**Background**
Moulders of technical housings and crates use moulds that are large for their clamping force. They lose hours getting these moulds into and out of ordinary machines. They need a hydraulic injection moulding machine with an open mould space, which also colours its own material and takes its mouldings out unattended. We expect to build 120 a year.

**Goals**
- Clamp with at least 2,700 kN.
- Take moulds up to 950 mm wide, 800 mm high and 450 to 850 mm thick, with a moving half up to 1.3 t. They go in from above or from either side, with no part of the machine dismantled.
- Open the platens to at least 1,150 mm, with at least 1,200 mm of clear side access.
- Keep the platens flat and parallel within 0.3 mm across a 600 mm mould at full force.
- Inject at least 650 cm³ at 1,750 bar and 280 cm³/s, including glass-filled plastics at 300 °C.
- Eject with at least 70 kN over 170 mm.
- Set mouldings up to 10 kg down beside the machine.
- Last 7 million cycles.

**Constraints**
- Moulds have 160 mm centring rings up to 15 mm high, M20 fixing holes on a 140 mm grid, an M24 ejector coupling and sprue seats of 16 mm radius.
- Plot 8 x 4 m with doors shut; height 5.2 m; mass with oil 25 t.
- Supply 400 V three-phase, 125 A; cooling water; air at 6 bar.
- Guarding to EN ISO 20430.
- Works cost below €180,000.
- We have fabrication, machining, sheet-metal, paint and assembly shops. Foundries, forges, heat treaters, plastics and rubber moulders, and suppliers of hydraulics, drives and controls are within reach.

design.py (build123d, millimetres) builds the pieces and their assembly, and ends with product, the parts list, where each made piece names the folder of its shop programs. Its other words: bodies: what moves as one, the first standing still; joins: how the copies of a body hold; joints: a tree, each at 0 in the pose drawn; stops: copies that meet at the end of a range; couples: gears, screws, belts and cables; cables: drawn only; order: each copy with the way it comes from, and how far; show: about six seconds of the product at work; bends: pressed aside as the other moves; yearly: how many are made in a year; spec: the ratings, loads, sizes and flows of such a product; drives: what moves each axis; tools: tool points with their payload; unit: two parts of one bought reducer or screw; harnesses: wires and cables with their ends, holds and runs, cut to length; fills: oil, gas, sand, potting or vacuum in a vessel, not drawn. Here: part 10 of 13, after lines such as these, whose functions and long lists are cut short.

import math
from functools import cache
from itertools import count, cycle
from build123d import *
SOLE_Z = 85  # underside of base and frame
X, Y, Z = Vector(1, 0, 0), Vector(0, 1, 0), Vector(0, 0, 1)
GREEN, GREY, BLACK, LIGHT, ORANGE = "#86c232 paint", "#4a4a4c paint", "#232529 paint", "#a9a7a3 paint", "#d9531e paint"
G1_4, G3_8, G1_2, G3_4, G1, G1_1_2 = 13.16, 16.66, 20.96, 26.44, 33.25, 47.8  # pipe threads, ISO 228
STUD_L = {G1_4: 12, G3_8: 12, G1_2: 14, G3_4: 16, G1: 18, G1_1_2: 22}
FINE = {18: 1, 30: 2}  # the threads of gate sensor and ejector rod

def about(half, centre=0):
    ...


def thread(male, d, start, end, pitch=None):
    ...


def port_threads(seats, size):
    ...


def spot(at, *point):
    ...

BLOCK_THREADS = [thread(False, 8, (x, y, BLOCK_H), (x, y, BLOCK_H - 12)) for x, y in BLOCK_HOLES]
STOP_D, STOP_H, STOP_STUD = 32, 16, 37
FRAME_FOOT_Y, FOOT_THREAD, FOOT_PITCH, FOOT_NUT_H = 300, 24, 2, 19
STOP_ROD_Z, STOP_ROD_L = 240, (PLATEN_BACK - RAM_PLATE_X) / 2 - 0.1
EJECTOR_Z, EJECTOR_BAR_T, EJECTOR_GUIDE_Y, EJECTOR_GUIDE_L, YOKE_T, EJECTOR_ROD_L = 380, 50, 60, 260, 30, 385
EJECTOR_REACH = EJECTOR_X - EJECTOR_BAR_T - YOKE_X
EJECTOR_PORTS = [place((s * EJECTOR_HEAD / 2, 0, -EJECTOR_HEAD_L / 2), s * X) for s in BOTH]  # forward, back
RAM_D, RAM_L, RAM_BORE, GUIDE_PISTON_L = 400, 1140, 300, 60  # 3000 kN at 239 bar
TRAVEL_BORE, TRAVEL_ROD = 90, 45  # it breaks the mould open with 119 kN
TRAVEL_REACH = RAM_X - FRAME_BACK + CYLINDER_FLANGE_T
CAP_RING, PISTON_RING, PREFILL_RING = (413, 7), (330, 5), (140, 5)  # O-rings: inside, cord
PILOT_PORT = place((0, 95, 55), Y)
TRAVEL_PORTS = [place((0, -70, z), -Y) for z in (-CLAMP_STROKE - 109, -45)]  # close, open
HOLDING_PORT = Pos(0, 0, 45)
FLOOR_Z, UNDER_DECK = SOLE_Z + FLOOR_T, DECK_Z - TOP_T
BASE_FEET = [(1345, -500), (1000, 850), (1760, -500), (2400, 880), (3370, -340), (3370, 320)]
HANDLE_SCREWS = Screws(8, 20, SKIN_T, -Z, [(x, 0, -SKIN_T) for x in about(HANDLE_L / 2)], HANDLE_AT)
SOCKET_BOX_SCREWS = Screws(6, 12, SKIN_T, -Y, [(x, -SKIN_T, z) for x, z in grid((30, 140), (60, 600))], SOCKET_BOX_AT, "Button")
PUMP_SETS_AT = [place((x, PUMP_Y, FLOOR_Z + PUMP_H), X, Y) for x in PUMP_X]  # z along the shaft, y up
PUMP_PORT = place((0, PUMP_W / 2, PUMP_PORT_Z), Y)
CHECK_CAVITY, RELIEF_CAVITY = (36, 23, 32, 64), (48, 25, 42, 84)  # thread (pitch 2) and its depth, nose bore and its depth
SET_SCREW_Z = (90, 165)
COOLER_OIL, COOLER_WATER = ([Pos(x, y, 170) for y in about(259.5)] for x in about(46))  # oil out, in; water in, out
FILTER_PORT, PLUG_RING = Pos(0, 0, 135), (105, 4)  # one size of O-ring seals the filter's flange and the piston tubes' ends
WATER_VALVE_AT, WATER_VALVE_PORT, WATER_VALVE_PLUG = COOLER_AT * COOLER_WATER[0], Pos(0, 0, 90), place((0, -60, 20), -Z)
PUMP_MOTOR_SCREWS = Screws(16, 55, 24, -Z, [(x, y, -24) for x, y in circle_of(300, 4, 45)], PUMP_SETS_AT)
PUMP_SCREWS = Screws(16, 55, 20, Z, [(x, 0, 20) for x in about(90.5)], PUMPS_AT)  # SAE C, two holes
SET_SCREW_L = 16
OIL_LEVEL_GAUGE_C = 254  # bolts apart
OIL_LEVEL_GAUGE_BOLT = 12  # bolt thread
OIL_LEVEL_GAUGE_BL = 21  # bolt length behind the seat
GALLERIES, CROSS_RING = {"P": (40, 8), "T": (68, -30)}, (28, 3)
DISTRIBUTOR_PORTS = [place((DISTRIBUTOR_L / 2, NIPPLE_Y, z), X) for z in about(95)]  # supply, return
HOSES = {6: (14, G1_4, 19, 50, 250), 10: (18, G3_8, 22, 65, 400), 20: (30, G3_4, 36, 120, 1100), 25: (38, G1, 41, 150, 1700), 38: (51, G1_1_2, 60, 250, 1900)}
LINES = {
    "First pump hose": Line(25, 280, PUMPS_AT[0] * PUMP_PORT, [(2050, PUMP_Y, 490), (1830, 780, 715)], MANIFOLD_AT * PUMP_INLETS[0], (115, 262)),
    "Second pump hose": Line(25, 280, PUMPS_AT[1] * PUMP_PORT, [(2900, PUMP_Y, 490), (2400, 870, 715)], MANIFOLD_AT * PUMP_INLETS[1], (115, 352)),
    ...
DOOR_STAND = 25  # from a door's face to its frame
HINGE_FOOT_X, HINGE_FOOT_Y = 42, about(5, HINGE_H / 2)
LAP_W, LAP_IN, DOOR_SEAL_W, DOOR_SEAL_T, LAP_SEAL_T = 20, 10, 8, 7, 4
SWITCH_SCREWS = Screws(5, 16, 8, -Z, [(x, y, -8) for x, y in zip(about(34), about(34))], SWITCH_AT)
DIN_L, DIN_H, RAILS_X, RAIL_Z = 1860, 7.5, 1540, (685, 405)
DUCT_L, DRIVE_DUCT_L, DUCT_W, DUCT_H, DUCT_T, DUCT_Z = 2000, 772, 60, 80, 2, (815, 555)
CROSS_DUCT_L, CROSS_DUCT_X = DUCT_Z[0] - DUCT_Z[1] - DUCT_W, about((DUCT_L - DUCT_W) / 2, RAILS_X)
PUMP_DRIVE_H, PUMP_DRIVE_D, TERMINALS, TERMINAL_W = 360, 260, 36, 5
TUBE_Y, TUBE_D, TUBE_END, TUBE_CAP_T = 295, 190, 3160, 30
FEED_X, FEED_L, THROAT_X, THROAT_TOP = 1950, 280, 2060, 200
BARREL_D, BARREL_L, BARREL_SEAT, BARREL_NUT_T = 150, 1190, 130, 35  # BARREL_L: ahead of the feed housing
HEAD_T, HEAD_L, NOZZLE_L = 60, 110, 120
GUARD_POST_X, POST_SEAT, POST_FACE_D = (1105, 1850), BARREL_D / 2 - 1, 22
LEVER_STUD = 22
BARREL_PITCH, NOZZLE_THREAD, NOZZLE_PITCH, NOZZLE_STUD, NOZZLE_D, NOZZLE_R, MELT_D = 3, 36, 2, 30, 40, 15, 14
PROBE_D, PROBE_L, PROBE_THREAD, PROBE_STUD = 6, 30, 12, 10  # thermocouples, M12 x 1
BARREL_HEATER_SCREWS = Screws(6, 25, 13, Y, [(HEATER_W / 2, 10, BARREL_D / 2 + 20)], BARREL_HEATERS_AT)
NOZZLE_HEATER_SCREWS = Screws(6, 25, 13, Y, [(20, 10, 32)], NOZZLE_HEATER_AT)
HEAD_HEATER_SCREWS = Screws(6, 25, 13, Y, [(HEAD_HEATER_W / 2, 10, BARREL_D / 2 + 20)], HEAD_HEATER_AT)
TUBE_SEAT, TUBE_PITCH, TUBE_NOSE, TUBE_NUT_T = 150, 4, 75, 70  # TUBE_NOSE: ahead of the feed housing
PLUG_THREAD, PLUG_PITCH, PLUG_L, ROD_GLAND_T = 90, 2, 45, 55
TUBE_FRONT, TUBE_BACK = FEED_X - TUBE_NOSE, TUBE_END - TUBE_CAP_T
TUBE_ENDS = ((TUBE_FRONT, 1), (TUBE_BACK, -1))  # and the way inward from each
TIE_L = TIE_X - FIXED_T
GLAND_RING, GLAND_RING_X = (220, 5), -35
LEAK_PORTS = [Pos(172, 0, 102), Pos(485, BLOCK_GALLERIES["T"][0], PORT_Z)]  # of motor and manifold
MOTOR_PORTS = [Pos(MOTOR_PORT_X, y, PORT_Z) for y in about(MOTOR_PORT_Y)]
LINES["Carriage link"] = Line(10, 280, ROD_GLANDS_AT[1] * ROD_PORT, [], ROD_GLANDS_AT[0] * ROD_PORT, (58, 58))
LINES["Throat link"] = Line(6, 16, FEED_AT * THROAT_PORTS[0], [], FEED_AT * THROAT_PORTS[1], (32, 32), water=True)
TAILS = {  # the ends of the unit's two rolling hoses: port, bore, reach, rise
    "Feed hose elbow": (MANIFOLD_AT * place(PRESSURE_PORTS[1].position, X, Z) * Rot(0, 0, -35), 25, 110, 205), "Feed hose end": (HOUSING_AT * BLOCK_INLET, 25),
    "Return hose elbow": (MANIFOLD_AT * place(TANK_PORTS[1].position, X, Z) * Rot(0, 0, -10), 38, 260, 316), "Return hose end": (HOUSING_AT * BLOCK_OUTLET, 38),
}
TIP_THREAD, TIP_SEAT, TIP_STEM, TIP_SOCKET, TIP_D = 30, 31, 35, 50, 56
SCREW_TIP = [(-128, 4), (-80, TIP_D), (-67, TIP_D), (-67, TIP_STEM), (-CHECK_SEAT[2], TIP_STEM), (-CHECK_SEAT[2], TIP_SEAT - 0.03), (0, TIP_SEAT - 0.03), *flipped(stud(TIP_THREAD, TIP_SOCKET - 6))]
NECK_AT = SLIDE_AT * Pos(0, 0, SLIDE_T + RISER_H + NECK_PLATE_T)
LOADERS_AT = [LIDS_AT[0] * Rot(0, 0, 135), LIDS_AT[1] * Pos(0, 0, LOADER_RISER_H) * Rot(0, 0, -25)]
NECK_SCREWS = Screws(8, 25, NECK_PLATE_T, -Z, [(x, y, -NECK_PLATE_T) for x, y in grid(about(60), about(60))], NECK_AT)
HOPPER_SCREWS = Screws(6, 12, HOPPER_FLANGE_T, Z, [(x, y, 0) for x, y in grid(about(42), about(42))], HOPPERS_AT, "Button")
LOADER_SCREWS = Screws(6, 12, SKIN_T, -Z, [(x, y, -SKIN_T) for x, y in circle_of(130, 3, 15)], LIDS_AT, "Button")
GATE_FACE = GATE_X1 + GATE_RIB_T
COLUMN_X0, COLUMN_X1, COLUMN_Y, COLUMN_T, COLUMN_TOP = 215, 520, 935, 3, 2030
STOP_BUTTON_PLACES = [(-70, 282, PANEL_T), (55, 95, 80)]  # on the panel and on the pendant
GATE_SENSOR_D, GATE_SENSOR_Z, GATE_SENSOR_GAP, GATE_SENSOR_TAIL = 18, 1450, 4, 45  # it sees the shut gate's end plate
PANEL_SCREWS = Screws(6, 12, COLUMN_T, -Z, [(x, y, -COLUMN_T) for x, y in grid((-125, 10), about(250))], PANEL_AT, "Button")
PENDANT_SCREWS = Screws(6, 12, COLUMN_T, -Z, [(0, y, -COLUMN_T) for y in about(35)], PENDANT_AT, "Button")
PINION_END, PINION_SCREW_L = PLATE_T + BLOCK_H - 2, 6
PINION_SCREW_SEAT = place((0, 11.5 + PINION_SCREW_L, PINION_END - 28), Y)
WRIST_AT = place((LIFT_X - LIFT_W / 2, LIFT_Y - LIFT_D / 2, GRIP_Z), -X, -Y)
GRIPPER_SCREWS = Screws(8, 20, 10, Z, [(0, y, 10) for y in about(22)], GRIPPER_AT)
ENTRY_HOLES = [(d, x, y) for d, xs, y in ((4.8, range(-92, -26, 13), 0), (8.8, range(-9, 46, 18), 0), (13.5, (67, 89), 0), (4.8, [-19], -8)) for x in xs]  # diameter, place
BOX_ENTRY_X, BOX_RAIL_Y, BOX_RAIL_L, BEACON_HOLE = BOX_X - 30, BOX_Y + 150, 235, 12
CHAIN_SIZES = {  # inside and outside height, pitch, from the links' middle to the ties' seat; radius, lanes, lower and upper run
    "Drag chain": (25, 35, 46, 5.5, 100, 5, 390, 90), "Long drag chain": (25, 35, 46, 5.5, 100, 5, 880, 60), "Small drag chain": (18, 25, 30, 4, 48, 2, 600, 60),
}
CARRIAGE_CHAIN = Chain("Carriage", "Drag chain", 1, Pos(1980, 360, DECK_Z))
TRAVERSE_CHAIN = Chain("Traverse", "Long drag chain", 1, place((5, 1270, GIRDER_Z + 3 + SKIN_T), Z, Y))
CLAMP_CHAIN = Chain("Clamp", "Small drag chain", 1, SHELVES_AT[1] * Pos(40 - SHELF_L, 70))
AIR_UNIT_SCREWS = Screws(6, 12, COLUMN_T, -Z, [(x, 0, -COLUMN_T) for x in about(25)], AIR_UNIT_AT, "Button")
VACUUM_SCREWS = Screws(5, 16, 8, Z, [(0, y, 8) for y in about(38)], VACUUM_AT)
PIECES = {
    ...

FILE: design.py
    "Ejector guide": {"folder": "ejector_guide", "material": "steel C45", "finish": "ground steel", "threads": [thread(True, 20, (0, 0, 0), (0, 0, -30))]},
    "Ejector bar": {"folder": "ejector_bar", "material": "alloy steel 42CrMo4", "finish": "blackened steel", "threads": [thread(False, 30, (0, 0, 0), (-EJECTOR_BAR_T, 0, 0), FINE[30])]},
    "Ejector bush": {"bought": "sintered bronze bush 30 x 38 x 50", "material": "sintered bronze", "finish": "bronze", "grams": 150},
    "Ejector rod": {"folder": "ejector_rod", "material": "alloy steel 42CrMo4", "finish": "steel",
        "threads": [thread(True, 30, (0, 0, 0), (-45, 0, 0), FINE[30]), thread(False, 24, (EJECTOR_ROD_L, 0, 0), (EJECTOR_ROD_L - 50, 0, 0))]},
    "Ejector yoke": {"folder": "ejector_yoke", "material": "steel C45", "finish": "blackened steel"},
    "Ejector cylinder case": {"bought": "hydraulic cylinder 50/28 x 200, front flange, 250 bar", "material": "steel", "finish": BLACK, "grams": 5600, "threads": port_threads(EJECTOR_PORTS, G3_8)},
    "Ejector cylinder rod": {"bought": "hydraulic cylinder 50/28 x 200, front flange, 250 bar", "material": "steel", "finish": "chrome", "grams": 1700,
        "threads": [thread(True, 20, (0, 0, EJECTOR_REACH), (0, 0, EJECTOR_REACH + 30))]},
    "Ejector sensor case": {"bought": "linear potentiometer 200 with push rod, 24 V, nose M12 x 1", "material": "aluminium", "finish": "aluminium", "grams": 130,
        "threads": [thread(True, 12, (0, 0, 0), (0, 0, 14), 1)]},
    "Ejector sensor rod": {"bought": "linear potentiometer 200 with push rod, 24 V, nose M12 x 1", "material": "stainless steel", "finish": "stainless", "grams": 60,
        "threads": [thread(True, 5, (0, 0, EJECTOR_REACH), (0, 0, EJECTOR_REACH + 8))]},
    "Clamp transducer": {"bought": "magnetostrictive position transducer 900 in a profile, 24 V, with its lead", "material": "aluminium", "finish": "aluminium", "grams": 1900},
    "Position magnet": {"bought": "floating position magnet on a stud M8", "material": "stainless steel", "finish": "black plastic", "grams": 60, "threads": [thread(True, 8, (0, 0, 0), (0, 0, -12))]},
    "Clamp cylinder": {"folder": "clamp_cylinder", "material": "ductile iron GJS-600", "finish": BLACK},
    "Ram bush": {"folder": "ram_bush", "material": "bronze CuSn12", "finish": "bronze"},
    "Ram seal": {"bought": "rod seal 400 x 430 x 20, U-cup, 400 bar", "material": "rubber PU", "finish": "black rubber", "grams": 420},
    "Ram gland": {"folder": "ram_gland", "material": "steel C45", "finish": "blackened steel"},
    "Cylinder cap": {"folder": "cylinder_cap", "material": "steel C45", "finish": BLACK},
    "Ram": {"folder": "ram", "material": "steel C45", "finish": "chrome", "threads": [thread(False, RAM_BORE, (-RAM_L, 0, 0), (60 - RAM_L, 0, 0), 4)]},
    "Guide piston": {"folder": "guide_piston", "material": "ductile iron", "finish": "steel", "threads": [thread(True, RAM_BORE, (0, 0, 0), (45, 0, 0), 4)]},
    "Ram plate": {"folder": "ram_plate", "material": "structural steel S355", "finish": GREY, "threads": [thread(False, 24, (0, 0, STOP_ROD_Z), (-45, 0, STOP_ROD_Z))]},
    "Travel cylinder case": {"bought": f"hydraulic cylinder {TRAVEL_BORE}/{TRAVEL_ROD} x 900, front flange, 250 bar", "material": "steel", "finish": BLACK, "grams": 27000, "threads": port_threads(TRAVEL_PORTS, G3_4)},
    "Travel cylinder rod": {"bought": f"hydraulic cylinder {TRAVEL_BORE}/{TRAVEL_ROD} x 900, front flange, 250 bar", "material": "steel", "finish": "chrome", "grams": 26000,
        "threads": [thread(True, 36, (0, 0, TRAVEL_REACH), (0, 0, TRAVEL_REACH + 54))]},
    "Prefill valve": {"bought": "prefill valve NG125, pilot operated, with decompression, 350 bar", "material": "steel", "finish": BLACK, "grams": 21000, "threads": port_threads([PILOT_PORT], G1_4)},
    **{f"{name} O-ring": {"bought": f"ORING {inside}x{cord}", "material": "rubber NBR"}
       for name, (inside, cord) in (("Prefill", PREFILL_RING), ("Piston", PISTON_RING), ("Tube", PLUG_RING), ("Manifold", CROSS_RING))},
    **{f"{name} O-ring": {"bought": f"O-ring {inside} x {cord} with concave back-up ring, 90 Shore A", "material": "rubber NBR", "finish": "black rubber"}
       for name, (inside, cord) in (("Cap", CAP_RING), ("Gland", GLAND_RING))},
    "Ram wiper": {"bought": "rod wiper 400 x 416 x 10, press-in", "material": "rubber PU", "finish": "black rubber", "grams": 130},
    "Holding valve": {"bought": "in-line seat check valve G3/4, male to female, 400 bar", "material": "steel", "finish": "zinc steel", "grams": 290,
        "threads": [thread(True, G3_4, (0, 0, 0), (0, 0, -STUD_L[G3_4])), *port_threads([HOLDING_PORT], G3_4)]},
    "Tank sleeve": {"bought": "pipe-to-tank lip seal 150, for a hole of 164", "material": "rubber NBR", "finish": "black rubber", "grams": 80},
    **{name: {"folder": name.lower().replace(" ", "_"), "material": "mild steel S235", "finish": BLACK} for name in ("Inlet pipe", "Overflow pipe", "Return pipe")},
    "Down pipe": {"folder": "down_pipe", "material": "mild steel S235", "finish": "steel"},  # bare, as it stands in the oil
    "Header tank shell": {"folder": "header_tank_shell", "material": "mild steel S235", "finish": BLACK},
    "Header tank end": {"folder": "header_tank_end", "material": "mild steel S235", "finish": BLACK},
    "Header tank lid": {"folder": "header_tank_lid", "material": "mild steel S235", "finish": BLACK},
    "Header tank leg": {"folder": "header_tank_leg", "material": "mild steel S235", "finish": BLACK},
    "Base floor": {"folder": "base_floor", "material": "mild steel S235", "finish": BLACK, "threads": [thread(False, FOOT_THREAD, (x, y, SOLE_Z), (x, y, FLOOR_Z), FOOT_PITCH) for x, y in BASE_FEET]},
    "Base head plate": {"folder": "base_head_plate", "material": "mild steel S235", "finish": GREEN},
    "Base front wall": {"folder": "base_front_wall", "material": "mild steel S235", "finish": GREEN},
    "Base rear wall": {"folder": "base_rear_wall", "material": "mild steel S235", "finish": BLACK},
    "Tank front wall": {"folder": "tank_front_wall", "material": "mild steel S235", "finish": BLACK},
    "Tank end wall": {"folder": "tank_end_wall", "material": "mild steel S235", "finish": BLACK},
    "Base web": {"folder": "base_web", "material": "mild steel S235", "finish": BLACK},
    "Clean-out cover": {"folder": "clean_out_cover", "material": "mild steel S235", "finish": BLACK},
    "Clean-out gasket": {"folder": "clean_out_gasket", "material": "rubber NBR", "finish": "black rubber"},
    "Screw plug": {"bought": "screw plug DIN908 G1 with NBR seal", "material": "steel", "finish": "zinc steel", "grams": 130, "threads": [thread(True, G1, (0, 0, 0), (0, 0, -STUD_L[G1]))]},
    "Level gauge": {"bought": "oil level gauge 254 mm centres, M12, with level switch and temperature sensor, IO-Link, 24 V", "material": "aluminium and clear pa6", "finish": "black", "grams": 238,
                    "threads": [thread(True, OIL_LEVEL_GAUGE_BOLT, (0, y, 0), (0, y, -OIL_LEVEL_GAUGE_BL)) for y in about(OIL_LEVEL_GAUGE_C / 2)]},
    "Base top": {"folder": "base_top", "material": "mild steel S235", "finish": GREEN},
    "Cabinet ledge": {"folder": "cabinet_ledge", "material": "mild steel S235", "finish": GREEN},
    "Lifting eye": {"folder": "lifting_eye", "material": "structural steel S355", "finish": BLACK},
    "Eye gusset": {"folder": "eye_gusset", "material": "structural steel S355", "finish": BLACK},
    "Base foot": {"bought": "levelling mount 160 x 62 for a tapped foot M24 x 2, 1500 kg", "material": "steel", "finish": LIGHT, "grams": 3800,
        "threads": [thread(True, FOOT_THREAD, (0, 0, 62), (0, 0, 140), FOOT_PITCH)]},
    "Breather": {"bought": "tank breather filter G1 1/2, 3500 L/min", "material": "PA6", "finish": "black plastic", "grams": 600, "threads": [thread(True, G1_1_2, (0, 0, 0), (0, 0, -18))]},
    "Tread plate": {"folder": "tread_plate", "material": "aluminium 5052-H32", "finish": "aluminium"},
    "End tread plate": {"folder": "end_tread_plate", "material": "aluminium 5052-H32", "finish": "aluminium"},
    "End cover": {"folder": "end_cover", "material": "steel DC01", "finish": GREEN},
    "Bow handle": {"bought": "cranked bow handle 290, tapped M8", "material": "PA6-GF30", "finish": "black plastic", "grams": 380, "threads": HANDLE_SCREWS.threads()},
    "Water panel": {"folder": "water_panel", "material": "steel DC01", "finish": GREEN},
    "Port plug": {"bought": "hole plug 40", "material": "TPE", "finish": "#86c232 plastic", "grams": 5},
    "Water union": {"bought": "PP-R bulkhead union G1, welding socket 32", "material": "PP", "finish": "black plastic", "grams": 35, "threads": [thread(True, 33.25, (0, 0, 0), (0, 0, -30), 2.309)]},
    "Union nut": {"bought": "lock nut G1", "material": "brass", "finish": "brass", "grams": 45, "threads": [thread(False, 33.25, (0, 0, 0), (0, 0, -8), 2.309)]},
    "Cooling supply pipe": {"bought": "PP-R pipe run 32 with socket elbows, cooling supply", "material": "PP", "finish": "#b5b0a4 plastic", "grams": 520},
    "Cooling return pipe": {"bought": "PP-R pipe run 32 with socket elbows, cooling return", "material": "PP", "finish": "#b5b0a4 plastic", "grams": 430},
    "Mould supply pipe": {"bought": "PP-R pipe run 32 with socket elbows, mould supply", "material": "PP", "finish": "#b5b0a4 plastic", "grams": 380},
    "Mould return pipe": {"bought": "PP-R pipe run 32 with socket elbows, mould return", "material": "PP", "finish": "#b5b0a4 plastic", "grams": 380},
    "Bay post": {"folder": "bay_post", "material": "mild steel S235", "finish": BLACK},
    "Bay rail": {"folder": "bay_rail", "material": "mild steel S235", "finish": BLACK},
    "Bay panel": {"folder": "bay_panel", "material": "steel DC01", "finish": GREEN},
    "Bay hood": {"folder": "bay_hood", "material": "steel DC01", "finish": GREEN},
    "Socket box": {"bought": "socket combination 400 V, 2 x CEE 16 A and 2 x 230 V, with breakers", "material": "PC", "finish": "#b9b8b4 plastic", "grams": 6500,
        "threads": SOCKET_BOX_SCREWS.threads()},
    "Bell housing": {"bought": "bell housing with damped foot, motor spigot 250 to SAE C", "material": "aluminium", "finish": "aluminium", "grams": 16000,
        "threads": PUMP_MOTOR_SCREWS.threads() + PUMP_SCREWS.threads(PUMP_SETS_AT[0])},
    "Pump motor case": {"bought": "pump servo motor 22 kW, 400 V, 175 N m, peak 400, to 3000 rpm, square 264", "material": "aluminium and steel", "finish": BLACK, "grams": 108000},
    "Pump motor shaft": {"bought": "pump servo motor 22 kW, 400 V, 175 N m, peak 400, to 3000 rpm, square 264", "material": "steel C45", "finish": "steel", "grams": 7800},
    "Pump coupling": {"bought": "jaw coupling 48, keyed bores 55 and 31.75, 525 N m", "material": "steel", "finish": "steel", "grams": 6900,
        "threads": [thread(False, 8, (0, 52, z), (0, y, z)) for y, z in zip((32, 18), SET_SCREW_Z)]},
    "Set screw": {"bought": f"ISO4026 M8x{SET_SCREW_L}"},
    "Pump case": {"bought": "internal gear pump 40 cm3, SAE C, 280 bar", "material": "cast iron", "finish": BLACK, "grams": 31000, "threads": port_threads([PUMP_PORT], G1)},
    "Pump shaft": {"bought": "internal gear pump 40 cm3, SAE C, 280 bar", "material": "steel", "finish": "steel", "grams": 1300},
    "Suction pipe": {"folder": "suction_pipe", "material": "mild steel S235", "finish": BLACK},
    "Suction coupling": {"bought": "pipe coupling clamp 60.3 with NBR sleeve", "material": "stainless steel", "finish": "stainless", "grams": 620},
    "Main manifold": {"folder": "main_manifold", "material": "steel C45", "finish": "blackened steel"},
    "Check valve": {"bought": "cartridge check valve M36 x 2, 240 L/min, 350 bar", "material": "steel", "finish": "zinc steel", "grams": 440, "threads": [thread(True, 36, (0, 0, 0), (0, 0, 6 - CHECK_CAVITY[1]), 2)]},
    "Relief valve": {"bought": "cartridge relief valve M48 x 2, pilot operated, set to 250 bar, 480 L/min", "material": "steel", "finish": "zinc steel", "grams": 1300,
        "threads": [thread(True, 48, (0, 0, 0), (0, 0, 6 - RELIEF_CAVITY[1]), 2)]},
    "Clamp manifold": {"folder": "clamp_manifold", "material": "steel C45", "finish": "blackened steel"},
    "Core pull bank": {"bought": "valve bank, 4 sections NG6 4/3, 24 V dc on one plug, with 8 quick couplings", "material": "steel", "finish": GREY, "grams": 21000},
    "Hose block": {"folder": "hose_block", "material": "steel C45", "finish": "blackened steel"},
    "Tank union": {"bought": "weld-on cutting-ring union 42 L", "material": "mild steel S235", "finish": "steel", "grams": 520},
    "Pipe bush": {"bought": "rubber pipe grommet 42, for a hole of 70", "material": "rubber NBR", "finish": "black rubber", "grams": 70},
    "Hose clip": {"bought": "pipe clip DIN 1596, 38", "material": "steel", "finish": "zinc steel", "grams": 70},
    "Water distributor": {"bought": "water flow regulator, 6 circuits with shut-off valves, G1", "material": "brass", "finish": "brass", "grams": 7500, "threads": port_threads(DISTRIBUTOR_PORTS, G1)},
    **{name: line.entry() for name, line in LINES.items()},
    "Safety valve": {"bought": "directional valve NG10, 4/2, shut by its spring, with spool position switch, 24 V dc, 160 L/min", "material": "cast iron", "finish": BLACK, "grams": 4900},
    "Directional valve": {"bought": "directional valve NG10, 4/3 centred, 24 V dc, 160 L/min", "material": "cast iron", "finish": BLACK, "grams": 5900},
    "Water valve": {"bought": "solenoid valve 2/2 for water, G1 male and female, shut at rest, 16 bar, 24 V dc", "material": "brass", "finish": "brass", "grams": 1300,
        "threads": [thread(True, G1, (0, 0, 0), (0, 0, -STUD_L[G1])), *port_threads([WATER_VALVE_PORT], G1)]},

    "Oil cooler": {"bought": "brazed plate heat exchanger 191 x 616, 50 plates, with feet", "material": "stainless steel 316", "finish": "stainless", "grams": 31000,
        "threads": port_threads(COOLER_OIL, G1_1_2) + port_threads(COOLER_WATER, G1)},
    "Oil filter": {"bought": "side-flanged return filter 330 L/min, 10 micron, with bypass", "material": "aluminium", "finish": "aluminium", "grams": 6500, "threads": port_threads([FILTER_PORT], G1_1_2)},
    "Cabinet roof": {"folder": "cabinet_roof", "material": "steel DC01", "finish": GREEN},
    "Cabinet floor": {"folder": "cabinet_floor", "material": "steel DC01", "finish": GREEN},
    "Cabinet mullion": {"folder": "cabinet_mullion", "material": "steel DC01", "finish": GREEN},
    "Cabinet switch wall": {"folder": "cabinet_switch_wall", "material": "steel DC01", "finish": GREEN},
    "Cabinet far wall": {"folder": "cabinet_far_wall", "material": "steel DC01", "finish": GREEN},
    "Cabinet fascia": {"folder": "cabinet_fascia", "material": "steel DC01", "finish": GREEN},
    "Control door": {"folder": "control_door", "material": "steel DC01", "finish": GREEN},
    "Single door": {"folder": "single_door", "material": "steel DC01", "finish": GREEN},
    "Left door": {"folder": "left_door", "material": "steel DC01", "finish": GREEN},
    "Door seal": {"bought": f"self-adhesive EPDM foam strip {DOOR_SEAL_W} x {DOOR_SEAL_T}, 10.2 m", "material": "foam", "finish": "black rubber", "grams": 85},
    "Lap seal": {"bought": f"self-adhesive EPDM foam strip {DOOR_SEAL_W} x {LAP_SEAL_T}, 0.8 m", "material": "foam", "finish": "black rubber", "grams": 4},
    "Right door": {"folder": "right_door", "material": "steel DC01", "finish": GREEN},
    "Hinge arm": {"bought": "concealed cabinet hinge with weld-on leaf, 110 degrees", "material": "mild steel S235", "finish": "steel", "grams": 60,
        "threads": [thread(False, 5, (HINGE_FOOT_X, y, DOOR_STAND), (HINGE_FOOT_X, y, DOOR_STAND - 6)) for y in HINGE_FOOT_Y]},
    "Hinge leaf": {"bought": "concealed cabinet hinge with weld-on leaf, 110 degrees", "material": "mild steel S235", "finish": "steel", "grams": 70},
    "Lock housing": {"bought": "quarter-turn cabinet lock, double bit", "material": "zinc", "finish": "chrome", "grams": 45, "threads": [thread(True, 22, (0, 0, 0), (0, 0, 18), 1.5)]},
    "Lock cam": {"bought": "quarter-turn cabinet lock, double bit", "material": "zinc", "finish": "zinc steel", "grams": 20},
    "Lock tongue": {"bought": "quarter-turn cabinet lock, double bit", "material": "steel", "finish": "zinc steel", "grams": 14},
    "Panel nut": {"bought": "panel nut M22 x 1.5", "material": "brass", "finish": "zinc steel", "grams": 12, "threads": [thread(False, 22, (0, 0, 0), (0, 0, -5), 1.5)]},
    "Main switch body": {"bought": "main switch 3-pole 125 A, 400 V, door mounting, lockable", "material": "PA6 V0", "finish": "grey plastic", "grams": 700},
    "Main switch plate": {"bought": "rotary operator 90 x 90 for a main switch, red handle", "material": "PA6", "finish": "black plastic", "grams": 180, "threads": SWITCH_SCREWS.threads()},
    "Main switch handle": {"bought": "rotary operator 90 x 90 for a main switch, red handle", "material": "PA6", "finish": "#d8322a plastic", "grams": 70},
    "Filter fan": {"bought": "snap-in filter fan 255 x 255, 180 m3/h, 230 V 35 W", "material": "ABS V0", "finish": "#38383a plastic", "grams": 1800},
    "Outlet filter": {"bought": "snap-in outlet filter 255 x 255", "material": "ABS V0", "finish": "#38383a plastic", "grams": 550},
    "Cabinet plug": {"bought": "membrane grommet 25, shut until it is pierced", "material": "TPE", "finish": "#38383a plastic", "grams": 3},
    "Supply gland": {"bought": "cable gland M40 x 1.5", "material": "PA6", "finish": "grey plastic", "grams": 70, "threads": [thread(True, 40, (0, 0, 0), (0, 0, -15), 1.5)]},
    "Gland nut": {"bought": "lock nut M40 x 1.5", "material": "PA6", "finish": "grey plastic", "grams": 10, "threads": [thread(False, 40, (0, 0, 0), (0, 0, -7), 1.5)]},
    "Plate bar": {"folder": "plate_bar", "material": "mild steel S235", "finish": GREEN},
    "Mounting plate": {"folder": "mounting_plate", "material": "galvanised steel DX51D", "finish": "zinc steel"},
    "DIN rail": {"bought": f"DIN rail 35 x 7.5, {DIN_L} long", "material": "steel", "finish": "zinc steel", "grams": 620},
    "Pump drive": {"bought": "servo drive 22 kW, 400 V, 45 A, 260 x 400 x 260", "material": "aluminium", "finish": "grey plastic", "grams": 15000},
    "Controller": {"bought": "machine controller with I/O modules, 24 V, rail mounting", "material": "PC V0", "finish": "grey plastic", "grams": 2200},
    "Power supply": {"bought": "power supply 400 V to 24 V 20 A, rail mounting", "material": "PC V0", "finish": "aluminium", "grams": 1500},
    "Safety relay": {"bought": "safety relay 24 V, three inputs of two channels, rail mounting", "material": "PA6 V0", "finish": "yellow plastic", "grams": 300},
    "Robot drive": {"bought": "servo drive 750 W, 230 V, rail mounting", "material": "PC V0", "finish": "black plastic", "grams": 1400},
    "Terminal row": {"bought": f"row of {TERMINALS} feed-through and earth terminals to 4 mm2, rail mounting", "material": "PA6 V0", "finish": "grey plastic", "grams": 300},
    **{piece: {"bought": f"circuit breaker 3-pole C{amps} 400 V", "material": "PA6 V0", "finish": "white plastic", "grams": 340} for piece, amps in (("Control breaker", 6), ("Circuit breaker", 16), ("Pump breaker", 40))},
    "Distribution block": {"bought": "distribution block, 4 poles of 125 A, 400 V, finger-safe, rail mounting", "material": "PA6 V0", "finish": "grey plastic", "grams": 1200},
    "Electronic fuse": {"bought": "electronic fuse 24 V, 8 channels of 6 A, with 0 V terminals, rail mounting", "material": "PA6 V0", "finish": "grey plastic", "grams": 420},
    "Earth bar": {"bought": "earth bar, 16 screw terminals to 35 mm2, rail mounting", "material": "brass and PA6 V0", "finish": "green plastic", "grams": 380},
    **{piece: {"bought": f"slotted wiring duct {DUCT_W} x {DUCT_H}, {length} long", "material": "PVC", "finish": "grey plastic", "grams": round(0.45 * length, -1)}
       for piece, length in (("Long duct", DUCT_L), ("Cross duct", CROSS_DUCT_L), ("Drive duct", DRIVE_DUCT_L))},
    "Contactor": {"bought": "contactor 3-pole 50 A, coil 24 V, rail mounting", "material": "PA6 V0", "finish": "grey plastic", "grams": 950},
    "Heater relay": {"bought": "solid-state relay, 2 independent poles of 20 A, 400 V, with heat sink, rail mounting", "material": "PA6 V0", "finish": "black plastic", "grams": 350},
    "Heater cut-out": {"bought": "safety temperature limiter for a thermocouple J, thermal cut-out at 400 C, DIN rail, 24 V", "material": "PA6", "finish": "grey plastic", "grams": 160},
    "Hot runner module": {"bought": "hot runner power module, 8 zones 230 V 500 W, each fused, rail mounting", "material": "PC V0", "finish": "grey plastic", "grams": 2400},
    "Bed sole": {"folder": "bed_sole", "material": "mild steel S235", "finish": BLACK},
    "Bed cheek": {"folder": "bed_cheek", "material": "mild steel S235", "finish": BLACK},
    "Bed rail bar": {"folder": "bed_rail_bar", "material": "mild steel S235", "finish": BLACK},
    "Bed cross tube": {"folder": "bed_cross_tube", "material": "mild steel S235", "finish": BLACK},
    "Drip cover": {"folder": "drip_cover", "material": "stainless steel 304", "finish": "stainless"},
    "Bed rail": {"bought": "profile rail 30, 2110 long", "material": "bearing steel", "finish": "ground steel", "grams": 9400},
    "Guide block": {"bought": "profile rail carriage 30, square, long, 47.3 kN", "material": "bearing steel", "finish": "ground steel", "grams": 1160, "threads": BLOCK_THREADS},
    "Rail stop": {"bought": f"stop buffer {STOP_D} x {STOP_H}, stud M8 x {STOP_STUD}", "material": "steel and PU", "finish": "black plastic", "grams": 60, "threads": [thread(True, 8, (0, 0, 0), (0, 0, -STOP_STUD))]},
    "Pedestal": {"folder": "pedestal", "material": "steel C45", "finish": BLACK},
    "Feed housing": {"folder": "feed_housing", "material": "ductile iron", "finish": BLACK},
    "Clamping lever": {"bought": "clamping lever 130, stud M12", "material": "zinc", "finish": ORANGE, "grams": 320, "threads": [thread(True, 12, (0, 0, 0), (0, 0, -LEVER_STUD))]},
    "Barrel": {"folder": "barrel", "material": "nitriding steel 41CrAlMo7", "finish": "steel",
        "threads": [thread(True, BARREL_SEAT, (FEED_L, 0, 0), (FEED_L + BARREL_NUT_T, 0, 0), BARREL_PITCH), *[thread(False, 10, (x - FEED_X, 0, POST_SEAT), (x - FEED_X, 0, POST_SEAT - 18)) for x in GUARD_POST_X]]},
    "Barrel nut": {"folder": "barrel_nut", "material": "alloy steel 42CrMo4", "finish": "blackened steel", "threads": [thread(False, BARREL_SEAT, (0, 0, 0), (BARREL_NUT_T, 0, 0), BARREL_PITCH)]},
    "Barrel head": {"folder": "barrel_head", "material": "tool steel H13", "finish": "steel", "threads": [thread(False, NOZZLE_THREAD, (-HEAD_L, 0, 0), (NOZZLE_STUD - HEAD_L, 0, 0), NOZZLE_PITCH)]},
    "Nozzle": {"folder": "nozzle", "material": "tool steel H13", "finish": "steel", "threads": [thread(True, NOZZLE_THREAD, (0, 0, 0), (NOZZLE_STUD, 0, 0), NOZZLE_PITCH)]},
    "Barrel heater": {"bought": "ceramic barrel heater 150 x 120 with a tapped lug M6, 3110 W, 230 V", "material": "stainless steel", "finish": "stainless", "grams": 2237,
        "threads": BARREL_HEATER_SCREWS.threads()},
    "Head heater": {"bought": "ceramic barrel heater 150 x 50 with a tapped lug M6 and thermocouple J, 500 W, 230 V", "material": "stainless steel", "finish": "stainless", "grams": 950,
        "threads": HEAD_HEATER_SCREWS.threads()},
    "Nozzle heater": {"bought": "mica nozzle heater 40 x 40 with a tapped lug M6 and thermocouple J, 180 W, 230 V", "material": "stainless steel", "finish": "stainless", "grams": 110,
        "threads": NOZZLE_HEATER_SCREWS.threads()},
    "Guard post": {"folder": "guard_post", "material": "stainless steel 303", "finish": "stainless", "threads": [thread(True, 10, (0, 0, 0), (0, 0, -14))]},
    "Thermocouple": {"bought": "thermocouple J, 6 x 30, M12 x 1, with lead, 400 C", "material": "stainless steel", "finish": "stainless", "grams": 30,
        "threads": [thread(True, PROBE_THREAD, (0, 0, 0), (0, 0, -PROBE_STUD), 1)]},
    "Barrel guard": {"folder": "barrel_guard", "material": "stainless steel 304", "finish": "stainless"},
    "Cover bar": {"folder": "cover_bar", "material": "mild steel S235", "finish": BLACK},
    "Injection cover": {"folder": "injection_cover", "material": "steel DC01", "finish": GREEN},
    "Sight pane": {"folder": "sight_pane", "material": "PC", "finish": "clear"},
    "Terminal box": {"folder": "terminal_box", "material": "steel DC01", "finish": GREEN},
    "Terminal box lid": {"folder": "terminal_box_lid", "material": "steel DC01", "finish": GREEN},
    "Box angle": {"folder": "box_angle", "material": "mild steel S235", "finish": BLACK},
    "Cable shield": {"folder": "cable_shield", "material": "steel DC01", "finish": GREEN},
    "Sensor tab": {"folder": "sensor_tab", "material": "steel DC01", "finish": GREEN},
    "Heater plug": {"bought": "heavy-duty connector 24 poles 16 A, crimp, base and hood", "material": "aluminium", "finish": LIGHT, "grams": 380},
    "Carriage rod seal": {"bought": "rod seal 50 x 60 x 8, U-cup, 400 bar", "material": "rubber PU", "finish": "black rubber", "grams": 7},
    "Carriage piston seal": {"bought": "compact piston seal 80 x 68 x 32 with two guide rings, double acting, 400 bar", "material": "rubber PU", "finish": "black rubber", "grams": 55},
    "Tube guide ring": {"bought": "guide strip 15 x 1.5, bronze-filled PTFE, cut for a rod of 190", "material": "PTFE", "finish": "brown plastic", "grams": 40, "flexible": True},
    "Injection piston seal": {"bought": "piston seal 230 x 210 x 20, double acting, 400 bar", "material": "rubber PU", "finish": "black rubber", "grams": 160},
    "Injection rod seal": {"bought": "rod seal 190 x 210 x 16, U-cup, 400 bar", "material": "rubber PU", "finish": "black rubber", "grams": 110},
    "Carriage rod wiper": {"bought": "rod wiper 50 x 58 x 6, press-in", "material": "rubber PU", "finish": "black rubber", "grams": 5},
    "Tube wiper": {"bought": "rod wiper 190 x 206 x 10, press-in", "material": "rubber PU", "finish": "black rubber", "grams": 65},
    "Piston tube": {"folder": "piston_tube", "material": "alloy steel 42CrMo4", "finish": "chrome",
        "threads": [thread(True, TUBE_SEAT, (TUBE_FRONT, 0, 0), (FEED_X, 0, 0), TUBE_PITCH), *[thread(False, PLUG_THREAD, (end, 0, 0), (end + inward * PLUG_L, 0, 0), PLUG_PITCH) for end, inward in TUBE_ENDS]]},
    "Tube nut": {"folder": "tube_nut", "material": "alloy steel 42CrMo4", "finish": "blackened steel", "threads": [thread(False, TUBE_SEAT, (0, 0, 0), (TUBE_NUT_T, 0, 0), TUBE_PITCH)]},
    "Tube cap": {"folder": "tube_cap", "material": "steel C45", "finish": "blackened steel",
        "threads": [thread(True, PLUG_THREAD, (-TUBE_CAP_T, 0, 0), (3 - TUBE_CAP_T - PLUG_L, 0, 0), PLUG_PITCH)]},
    "Rod gland": {"folder": "rod_gland", "material": "ductile iron", "finish": "blackened steel", "threads": [thread(True, PLUG_THREAD, (0, 0, 0), (PLUG_L, 0, 0), PLUG_PITCH)]},
    "Carriage rod": {"folder": "carriage_rod", "material": "alloy steel 42CrMo4", "finish": "chrome", "threads": [thread(True, 36, (0, 0, 0), (-50, 0, 0))]},
    "Tie bar": {"folder": "tie_bar", "material": "steel C45", "finish": "blackened steel", "threads": [thread(False, 36, (TIE_L, 0, 0), (TIE_L - 60, 0, 0))]},
    "Tie anchor": {"folder": "tie_anchor", "material": "steel C45", "finish": BLACK},
    "Injection housing": {"folder": "injection_housing", "material": "ductile iron GJS-600", "finish": BLACK},
    "Injection gland": {"folder": "injection_gland", "material": "ductile iron", "finish": BLACK},
    "Bearing cover": {"folder": "bearing_cover", "material": "steel C45", "finish": BLACK},
    "Shaft seal": {"bought": "shaft seal 100 x 130 x 12", "material": "rubber NBR", "finish": "black rubber", "grams": 70},
    "Radial inner ring": {"bought": "BEARING 6020 C3", "finish": "ground steel"},
    "Radial outer ring": {"bought": "BEARING 6020 C3", "finish": "ground steel"},
    "Thrust shaft washer": {"bought": "spherical roller thrust bearing 29420, 100 x 210 x 67, 980 kN", "material": "bearing steel", "finish": "ground steel", "grams": 6000},
    "Thrust housing washer": {"bought": "spherical roller thrust bearing 29420, 100 x 210 x 67, 980 kN", "material": "bearing steel", "finish": "ground steel", "grams": 4500},
    "Drive shaft": {"folder": "drive_shaft", "material": "alloy steel 42CrMo4", "finish": "ground steel"},
    "Screw": {"folder": "screw", "material": "nitriding steel 31CrMoV9", "finish": "ground steel", "threads": [thread(False, TIP_THREAD, (0, 0, 0), (TIP_SOCKET, 0, 0), FINE[TIP_THREAD])]},
    "Screw tip": {"folder": "screw_tip", "material": "tool steel H13", "finish": "ground steel", "threads": [thread(True, TIP_THREAD, (0, 0, 0), (SCREW_TIP[-1][0], 0, 0), FINE[TIP_THREAD])]},
    "Check ring": {"folder": "check_ring", "material": "tool steel H13", "finish": "ground steel"},
    "Check seat": {"folder": "check_seat", "material": "tool steel H13", "finish": "ground steel"},
    "Collar half": {"folder": "collar_half", "material": "steel C45", "finish": "blackened steel"},
    "Screw motor case": {"bought": "radial piston motor 1000 cm3, 250 bar, 3000 N m, 240 rpm, splined shaft 8 x 46 x 54, with speed sensor", "material": "cast iron", "finish": BLACK, "grams": 88000,
        "threads": port_threads(MOTOR_PORTS, G1) + port_threads(LEAK_PORTS[:1], G3_8)},
    "Screw motor shaft": {"bought": "radial piston motor 1000 cm3, 250 bar, 3000 N m, 240 rpm, splined shaft 8 x 46 x 54, with speed sensor", "material": "steel", "finish": "steel", "grams": 6400},
    "Injection manifold": {"folder": "injection_manifold", "material": "steel C45", "finish": BLACK},
    "Injection valve": {"bought": "proportional directional valve NG16, 4/3, A and B to T at rest, 24 V dc, 300 L/min", "material": "cast iron", "finish": GREY, "grams": 9500},
    "Metering valve": {"bought": "screw-in 2/2 seat valve M48 x 2, shut at rest, coil 24 V dc, 300 L/min", "material": "steel", "finish": BLACK, "grams": 1700,
        "threads": [thread(True, RELIEF_CAVITY[0], (0, 0, 0), (0, 0, 6 - RELIEF_CAVITY[1]), 2)]},
    "Pressure transmitter": {"bought": "pressure transmitter 400 bar, G1/2, 4-20 mA, plug M12", "material": "stainless steel", "finish": "stainless", "grams": 140,
        "threads": [thread(True, G1_2, (0, 0, 0), (0, 0, -STUD_L[G1_2]))]},
    **{name: {"bought": f"hose end DN{bore_d}, {'on a pipe bend of 180 degrees' if bow else 'straight'}, with union and crimp ferrule", "material": "steel", "finish": "zinc steel", "grams": grams,
              "threads": [thread(True, HOSES[bore_d][1], (0, 0, 0), (0, 0, -STUD_L[HOSES[bore_d][1]]))]} for (name, (_, bore_d, *bow)), grams in zip(TAILS.items(), (1700, 700, 4600, 1700))},
    "Screw transducer": {"bought": "draw-wire position transducer 300, 24 V", "material": "aluminium", "finish": ORANGE, "grams": 350},
    "Hose end": {"bought": "hose end DN20 with union and crimp ferrule, G1", "material": "steel", "finish": "zinc steel", "grams": 620,
        "threads": [thread(True, G1, (0, 0, 0), (0, 0, -STUD_L[G1]))]},
    "Motor hose": {"bought": "hydraulic hose DN20, 350 bar, 880 long", "material": "rubber NBR", "finish": "black rubber", "grams": 1200},
    "Elbow hose end": {"bought": "hose end DN12, 90 degrees, with union and crimp ferrule, G1/2", "material": "steel", "finish": "zinc steel", "grams": 380,
        "threads": [thread(True, G1_2, (0, 0, 0), (-STUD_L[G1_2], 0, 0))]},
    "Tee hose end": {"bought": "tee union DN12 with crimp ferrule, G1/2", "material": "steel", "finish": "zinc steel", "grams": 560, "threads": [thread(True, G1_2, (0, 0, 0), (-STUD_L[G1_2], 0, 0))]},
    "Link hose": {"bought": "hydraulic hose DN12, 275 bar, 820 long", "material": "rubber NBR", "finish": "black rubber", "grams": 560},
    "Slide bed": {"folder": "slide_bed", "material": "mild steel S235", "finish": GREY},
    "Drain spout": {"folder": "drain_spout", "material": "stainless steel 304", "finish": "stainless"},
    "Slide gib": {"folder": "slide_gib", "material": "steel C45", "finish": "zinc steel"},
    "Slide plate": {"folder": "slide_plate", "material": "stainless steel 304", "finish": "stainless"},
    "Slide riser": {"folder": "slide_riser", "material": "stainless steel 304", "finish": "stainless"},
    "Neck plate": {"folder": "neck_plate", "material": "stainless steel 304", "finish": "stainless"},
    "Slide handle": {"bought": "bow handle 116, through holes", "material": "PA6-GF30", "finish": "black plastic", "grams": 110},
    "Dosing neck": {"bought": "gravimetric dosing unit with neck piece, stepper 24 V 60 W", "material": "stainless steel", "finish": "stainless", "grams": 13000,
        "threads": NECK_SCREWS.threads() + HOPPER_SCREWS.threads(NECK_AT, places=2)},
    "Dosing knob": {"bought": "gravimetric dosing unit with neck piece, stepper 24 V 60 W", "material": "PA6", "finish": "black plastic", "grams": 30},
    "Hopper flange": {"folder": "hopper_flange", "material": "stainless steel 304", "finish": "stainless"},
    "Main hopper side": {"folder": "main_hopper_side", "material": "stainless steel 304", "finish": "stainless"},
    "Colour hopper side": {"folder": "colour_hopper_side", "material": "stainless steel 304", "finish": "stainless"},
    "Main hopper lid": {"folder": "main_hopper_lid", "material": "stainless steel 304", "finish": "stainless"},
    "Colour hopper lid": {"folder": "colour_hopper_lid", "material": "stainless steel 304", "finish": "stainless"},
    "Lid latch": {"bought": "toggle latch, weld-on", "material": "stainless steel 304", "finish": "stainless", "grams": 45},
    "Loader riser": {"bought": "vacuum hopper loader 6 l, 230 V 850 W", "material": "stainless steel", "finish": "stainless", "grams": 900, "threads": LOADER_SCREWS.threads()},
    "Loader base": {"bought": "vacuum hopper loader 6 l, 230 V 850 W", "material": "aluminium", "finish": ORANGE, "grams": 2600, "threads": LOADER_SCREWS.threads(LOADERS_AT[0])},
    "Loader body": {"bought": "vacuum hopper loader 6 l, 230 V 850 W", "material": "stainless steel", "finish": "stainless", "grams": 1900},
    "Loader head": {"bought": "vacuum hopper loader 6 l, 230 V 850 W", "material": "aluminium", "finish": ORANGE, "grams": 4200},
    "Loader control": {"bought": "vacuum hopper loader 6 l, 230 V 850 W", "material": "ABS", "finish": "#c9c7c2 plastic", "grams": 700},
    "Loader valve": {"bought": "vacuum hopper loader 6 l, 230 V 850 W", "material": "aluminium", "finish": LIGHT, "grams": 1200},
    "Suction wand": {"bought": "granule suction probe 40 x 1440 with air tube and guard loop", "material": "stainless steel 304", "finish": "stainless", "grams": 2700},
    "Dosing terminal": {"bought": "dosing unit's touch controller, 24 V", "material": "steel", "finish": "#8d8d8a paint", "grams": 2600},
    "Dosing screen": {"bought": "dosing unit's touch controller, 24 V", "material": "glass", "finish": "#c9d6e8 plastic", "grams": 100},
    "Tray": {"folder": "tray", "material": "stainless steel 304", "finish": "steel"},
    "Tray rest": {"folder": "tray_rest", "material": "stainless steel 304", "finish": "steel"},
    "Outrigger": {"folder": "outrigger", "material": "structural steel S355", "finish": BLACK},
    "Gate track": {"folder": "gate_track", "material": "mild steel S235", "finish": BLACK},
    "Skirt": {"folder": "skirt", "material": "steel DC01", "finish": GREEN},
    "Cover foot": {"folder": "cover_foot", "material": "mild steel S235", "finish": GREEN},
    "Cover rib": {"folder": "cover_rib", "material": "mild steel S235", "finish": GREEN},
    "Cover beam": {"folder": "cover_beam", "material": "mild steel S235", "finish": GREEN},
    "Long cover skin": {"folder": "long_cover_skin", "material": "steel DC01", "finish": GREEN},
    "Short cover skin": {"folder": "short_cover_skin", "material": "steel DC01", "finish": GREEN},
    "Guard floor": {"folder": "guard_floor", "material": "steel DC01", "finish": BLACK},
    "Guard roof": {"folder": "guard_roof", "material": "steel DC01", "finish": GREEN},
    "Tail panel": {"folder": "tail_panel", "material": "steel DC01", "finish": GREEN},
    "Gate top band": {"folder": "gate_top_band", "material": "steel DC01", "finish": GREEN},
    "Gate guide strip": {"folder": "gate_guide_strip", "material": "steel DC01", "finish": GREEN},
    "Gate foot band": {"folder": "gate_foot_band", "material": "steel DC01", "finish": GREEN},
    "Gate end plate": {"folder": "gate_end_plate", "material": "mild steel S235", "finish": GREEN},
    "Gate rib": {"folder": "gate_rib", "material": "mild steel S235", "finish": BLACK},
    "Gate stile": {"folder": "gate_stile", "material": "steel DC01", "finish": GREEN},
    "Gate pane": {"folder": "gate_pane", "material": "PC", "finish": "clear"},
    "Gate hanger": {"folder": "gate_hanger", "material": "mild steel S235", "finish": GREEN},
    "Gate wheel": {"bought": "track roller 47 on a stud M12", "material": "steel", "finish": "steel", "grams": 300, "threads": [thread(True, 12, (0, 0, -19), (0, 0, -39))]},
    "Top roller": {"bought": "track roller 26 on a stud M10 x 1", "material": "steel", "finish": "steel", "grams": 70, "threads": [thread(True, 10, (0, 0, 0), (0, 0, -10), 1)]},
    "Buffer": {"bought": "stop buffer 25 x 30, stud M8", "material": "steel and PU", "finish": "black plastic", "grams": 35, "threads": [thread(True, 8, (0, 0, 0), (0, 0, -10))]},
    "Front column": {"folder": "front_column", "material": "steel DC01", "finish": GREY},
    "Rear column": {"folder": "rear_column", "material": "steel DC01", "finish": GREY},
    "Column top plate": {"folder": "column_top_plate", "material": "mild steel S235", "finish": GREY},
    "Column head cover": {"folder": "column_head_cover", "material": "steel DC01", "finish": "#6b6762 paint"},
    "Column cap": {"folder": "column_cap", "material": "steel DC01", "finish": GREEN},
    "Side wall": {"folder": "side_wall", "material": "steel DC01", "finish": GREY},
    "Side sill": {"folder": "side_sill", "material": "steel DC01", "finish": GREY},
    "Notice box": {"folder": "notice_box", "material": "steel DC01", "finish": GREY},
    "Top beam": {"folder": "top_beam", "material": "steel DC01", "finish": GREY},
    "Top beam end": {"folder": "top_beam_end", "material": "steel DC01", "finish": GREY},
    "Purge tunnel": {"folder": "purge_tunnel", "material": "steel DC01", "finish": BLACK},
    "Purge tray": {"folder": "purge_tray", "material": "steel DC01", "finish": "blackened steel"},
    "Purge shield": {"folder": "purge_shield", "material": "steel DC01", "finish": LIGHT},
    "Touch panel": {"bought": "machine control panel with upright 21 inch touch screen and turn knob, 24 V 60 W", "material": "aluminium", "finish": "#1b1c1f paint", "grams": 9000,
        "threads": PANEL_SCREWS.threads() + [thread(False, 22, STOP_BUTTON_PLACES[0], Vector(STOP_BUTTON_PLACES[0]) - Z * 20, 1.5)]},
    "Touch screen": {"bought": "machine control panel with upright 21 inch touch screen and turn knob, 24 V 60 W", "material": "glass", "finish": "#c9def5 plastic", "grams": 600},
    "Panel knob": {"bought": "machine control panel with upright 21 inch touch screen and turn knob, 24 V 60 W", "material": "aluminium", "finish": "aluminium", "grams": 120},
    "Stop collar": {"bought": "emergency stop button 22, 2 NC", "material": "PA6", "finish": "yellow plastic", "grams": 30, "threads": [thread(True, 22, (0, 0, 0), (0, 0, -16), 1.5)]},
    "Stop button": {"bought": "emergency stop button 22, 2 NC", "material": "PA6", "finish": "red plastic", "grams": 15},
    "Robot pendant": {"bought": "robot teach pendant in its wall holder, 24 V", "material": "ABS", "finish": "#45474b plastic", "grams": 1600,
        "threads": PENDANT_SCREWS.threads() + [thread(False, 22, STOP_BUTTON_PLACES[1], Vector(STOP_BUTTON_PLACES[1]) - Z * 20, 1.5)]},
    "Beacon base": {"bought": "signal beacon 70, amber, 24 V 3 W", "material": "PC", "finish": "black plastic", "grams": 120, "threads": [thread(True, 22, (0, 0, 0), (0, 0, -14), 1.5)]},
    "Beacon lamp": {"bought": "signal beacon 70, amber, 24 V 3 W", "material": "PC", "finish": "#e2661f plastic", "grams": 90},
    "Fence post": {"folder": "fence_post", "material": "mild steel S235", "finish": GREEN},
    "Post foot": {"folder": "post_foot", "material": "mild steel S235", "finish": GREEN},
    "Fence rail": {"folder": "fence_rail", "material": "mild steel S235", "finish": GREEN},
    "Wall head panel": {"folder": "wall_head_panel", "material": "steel DC01", "finish": GREEN},
    "Wall top panel": {"folder": "wall_top_panel", "material": "steel DC01", "finish": GREEN},
    "Fence tie": {"folder": "fence_tie", "material": "mild steel S235", "finish": GREY},
    "Fence filler": {"folder": "fence_filler", "material": "steel DC01", "finish": GREEN},
    "Wall pane": {"folder": "wall_pane", "material": "PC", "finish": "clear"},
    "Fence pane": {"folder": "fence_pane", "material": "PC", "finish": "clear"},
    "Fence door": {"folder": "fence_door", "material": "steel DC01", "finish": GREEN},
    "Fence door pane": {"folder": "fence_door_pane", "material": "PC", "finish": "clear"},
    "Gate sensor": {"bought": "inductive safety sensor M18 x 1, range 1 to 8, plug M12, 24 V", "material": "stainless steel", "finish": "stainless", "grams": 70,
                    "threads": [thread(True, GATE_SENSOR_D, (0, 0, 0), (0, 0, GATE_FACE + GATE_SENSOR_GAP - COLUMN_X0 - COLUMN_T), FINE[GATE_SENSOR_D])]},
    "Door switch": {"bought": "guard-locking door interlock switch, 2 NC, 1300 N, 24 V, with a socket M12 for a second sensor", "material": "PA6-GF30", "finish": "red plastic", "grams": 450},
    "Switch tongue": {"bought": "coded actuator tongue for a guard lock, weld-on", "material": "stainless steel 304", "finish": "stainless", "grams": 32},
    "Stand foot": {"folder": "stand_foot", "material": "mild steel S235", "finish": BLACK},
    "Stand side": {"folder": "stand_side", "material": "mild steel S235", "finish": BLACK},
    "Stand web": {"folder": "stand_web", "material": "mild steel S235", "finish": BLACK},
    "Stand rib": {"folder": "stand_rib", "material": "mild steel S235", "finish": BLACK},
    "Stand head": {"folder": "stand_head", "material": "mild steel S235", "finish": BLACK},
    "Traverse beam": {"folder": "traverse_beam", "material": "aluminium 6063-T6", "finish": "#6f6f70 paint"},
    "Beam end plate": {"folder": "beam_end_plate", "material": "aluminium 6061-T6", "finish": GREY},
    "Traverse rail": {"bought": "profile rail 30, 2630 long", "material": "bearing steel", "finish": "ground steel", "grams": 11750},
    "Reach rail": {"bought": "profile rail 30, 1250 long", "material": "bearing steel", "finish": "ground steel", "grams": 5600},
    "Lift rail": {"bought": "profile rail 30, 1650 long", "material": "bearing steel", "finish": "ground steel", "grams": 7400},
    "Traverse rack": {"bought": "rack and pinion set, module 2, 20 teeth, keyed hub", "material": "steel C45", "finish": "blackened steel", "grams": 6000},
    "Arm rack": {"bought": "rack and pinion set, module 2, 20 teeth, keyed hub", "material": "steel C45", "finish": "blackened steel", "grams": 3750},
    "Pinion": {"bought": "rack and pinion set, module 2, 20 teeth, keyed hub", "material": "steel C45", "finish": "blackened steel", "grams": 220,
        "threads": [thread(False, 5, spot(PINION_SCREW_SEAT, 0, 0, 0.5), spot(PINION_SCREW_SEAT, 0, 0, -5))]},
    "Robot motor case": {"bought": "AC servo motor 750 W, 3000 rpm, with brake and planetary gearbox 5:1, square 90", "material": "aluminium and steel", "finish": BLACK, "grams": 5600},
    "Robot motor shaft": {"bought": "AC servo motor 750 W, 3000 rpm, with brake and planetary gearbox 5:1, square 90", "material": "steel", "finish": "steel", "grams": 500},
    "Traverse plate": {"folder": "traverse_plate", "material": "aluminium 6061-T6", "finish": "aluminium"},
    "Robot head cover": {"folder": "robot_head_cover", "material": "steel DC01", "finish": BLACK},
    "Robot head trim": {"folder": "robot_head_trim", "material": "aluminium 5052-H32", "finish": GREEN},
    "Reach arm": {"folder": "reach_arm", "material": "aluminium 6063-T6", "finish": GREY},
    "Cross plate": {"folder": "cross_plate", "material": "aluminium 6061-T6", "finish": "aluminium"},
    "Lift arm": {"folder": "lift_arm", "material": "aluminium 6063-T6", "finish": "aluminium"},
    "Wrist case": {"bought": "pneumatic rotary actuator 0 to 90 degrees, 30 N m at 6 bar, with end dampers and two air passages", "material": "aluminium", "finish": "aluminium", "grams": 2700,
        "threads": VACUUM_SCREWS.threads(WRIST_AT)},
    "Wrist yoke": {"bought": "pneumatic rotary actuator 0 to 90 degrees, 30 N m at 6 bar, with end dampers and two air passages", "material": "aluminium", "finish": "aluminium", "grams": 650,
        "threads": GRIPPER_SCREWS.threads(WRIST_AT)},
    "Gripper plate": {"folder": "gripper_plate", "material": "aluminium 6061-T6", "finish": "aluminium"},
    "Suction cup": {"bought": "vacuum bellows cup 40 on a holder G1/4 with push-in 6", "material": "aluminium and NBR", "finish": "black rubber", "grams": 35,
        "threads": [thread(True, 13.16, (0, 0, 0), (0, 0, -9), 1.337)]},
    "Pinion screw": {"bought": f"ISO4026 M5x{PINION_SCREW_L}"},
    "Long tray": {"folder": "long_tray", "material": "steel DC01", "finish": GREY},
    "Short tray": {"folder": "short_tray", "material": "steel DC01", "finish": GREY},
    "Bay tray": {"folder": "bay_tray", "material": "steel DC01", "finish": GREY},
    "Traverse tray": {"folder": "traverse_tray", "material": "steel DC01", "finish": BLACK},
    "Carriage tow": {"folder": "carriage_tow", "material": "steel DC01", "finish": BLACK},
    "Clamp tow": {"folder": "clamp_tow", "material": "steel DC01", "finish": BLACK},
    "Traverse tow": {"folder": "traverse_tow", "material": "steel DC01", "finish": BLACK},
    "Reach tow": {"folder": "reach_tow", "material": "steel DC01", "finish": BLACK},
    "Lift tow": {"folder": "lift_tow", "material": "steel DC01", "finish": BLACK},
    "Cable shelf": {"folder": "cable_shelf", "material": "steel DC01", "finish": BLACK},
    "Lift mast": {"folder": "lift_mast", "material": "steel DC01", "finish": BLACK},
    **{piece: chain.entry() for piece, chain in zip(CHAIN_SIZES, (CARRIAGE_CHAIN, TRAVERSE_CHAIN, CLAMP_CHAIN))},
    "Cable entry": {"bought": f"split membrane grommet for {len(ENTRY_HOLES)} cables 5 to 17.5, IP54", "material": "TPE", "finish": "black rubber", "grams": 90},
    "Tie mount": {"bought": "screw-in tie mount, stud M6", "material": "PA6", "finish": "black plastic", "grams": 3, "threads": [thread(True, 6, (0, 0, 0), (0, 0, -10))]},
    "Bus module": {"bought": "bus module IP67, 10 sockets M12 for valves and sensors, 24 V", "material": "PBT-GF30", "finish": "black plastic", "grams": 520},
    "Hot runner box": {"bought": "hot runner connection box, 16 zones 230 V, four sockets of 16 poles", "material": "aluminium", "finish": "grey paint", "grams": 4200},
    "Box rail": {"bought": f"DIN rail 35 x 7.5, {BOX_RAIL_L} long", "material": "steel", "finish": "zinc steel", "grams": 80},
    "Air unit": {"bought": "air service unit G1/4, 6 bar: lockable dump valve, filter regulator, soft start, push-in 8", "material": "aluminium", "finish": "grey plastic", "grams": 900,
                 "threads": AIR_UNIT_SCREWS.threads()},
    "Vacuum generator": {"bought": "valve block: venturi vacuum generator with blow-off and vacuum switch, and a 5/2 valve, 24 V, 6 bar, four push-in 6", "material": "PA6", "finish": "grey plastic", "grams": 190},
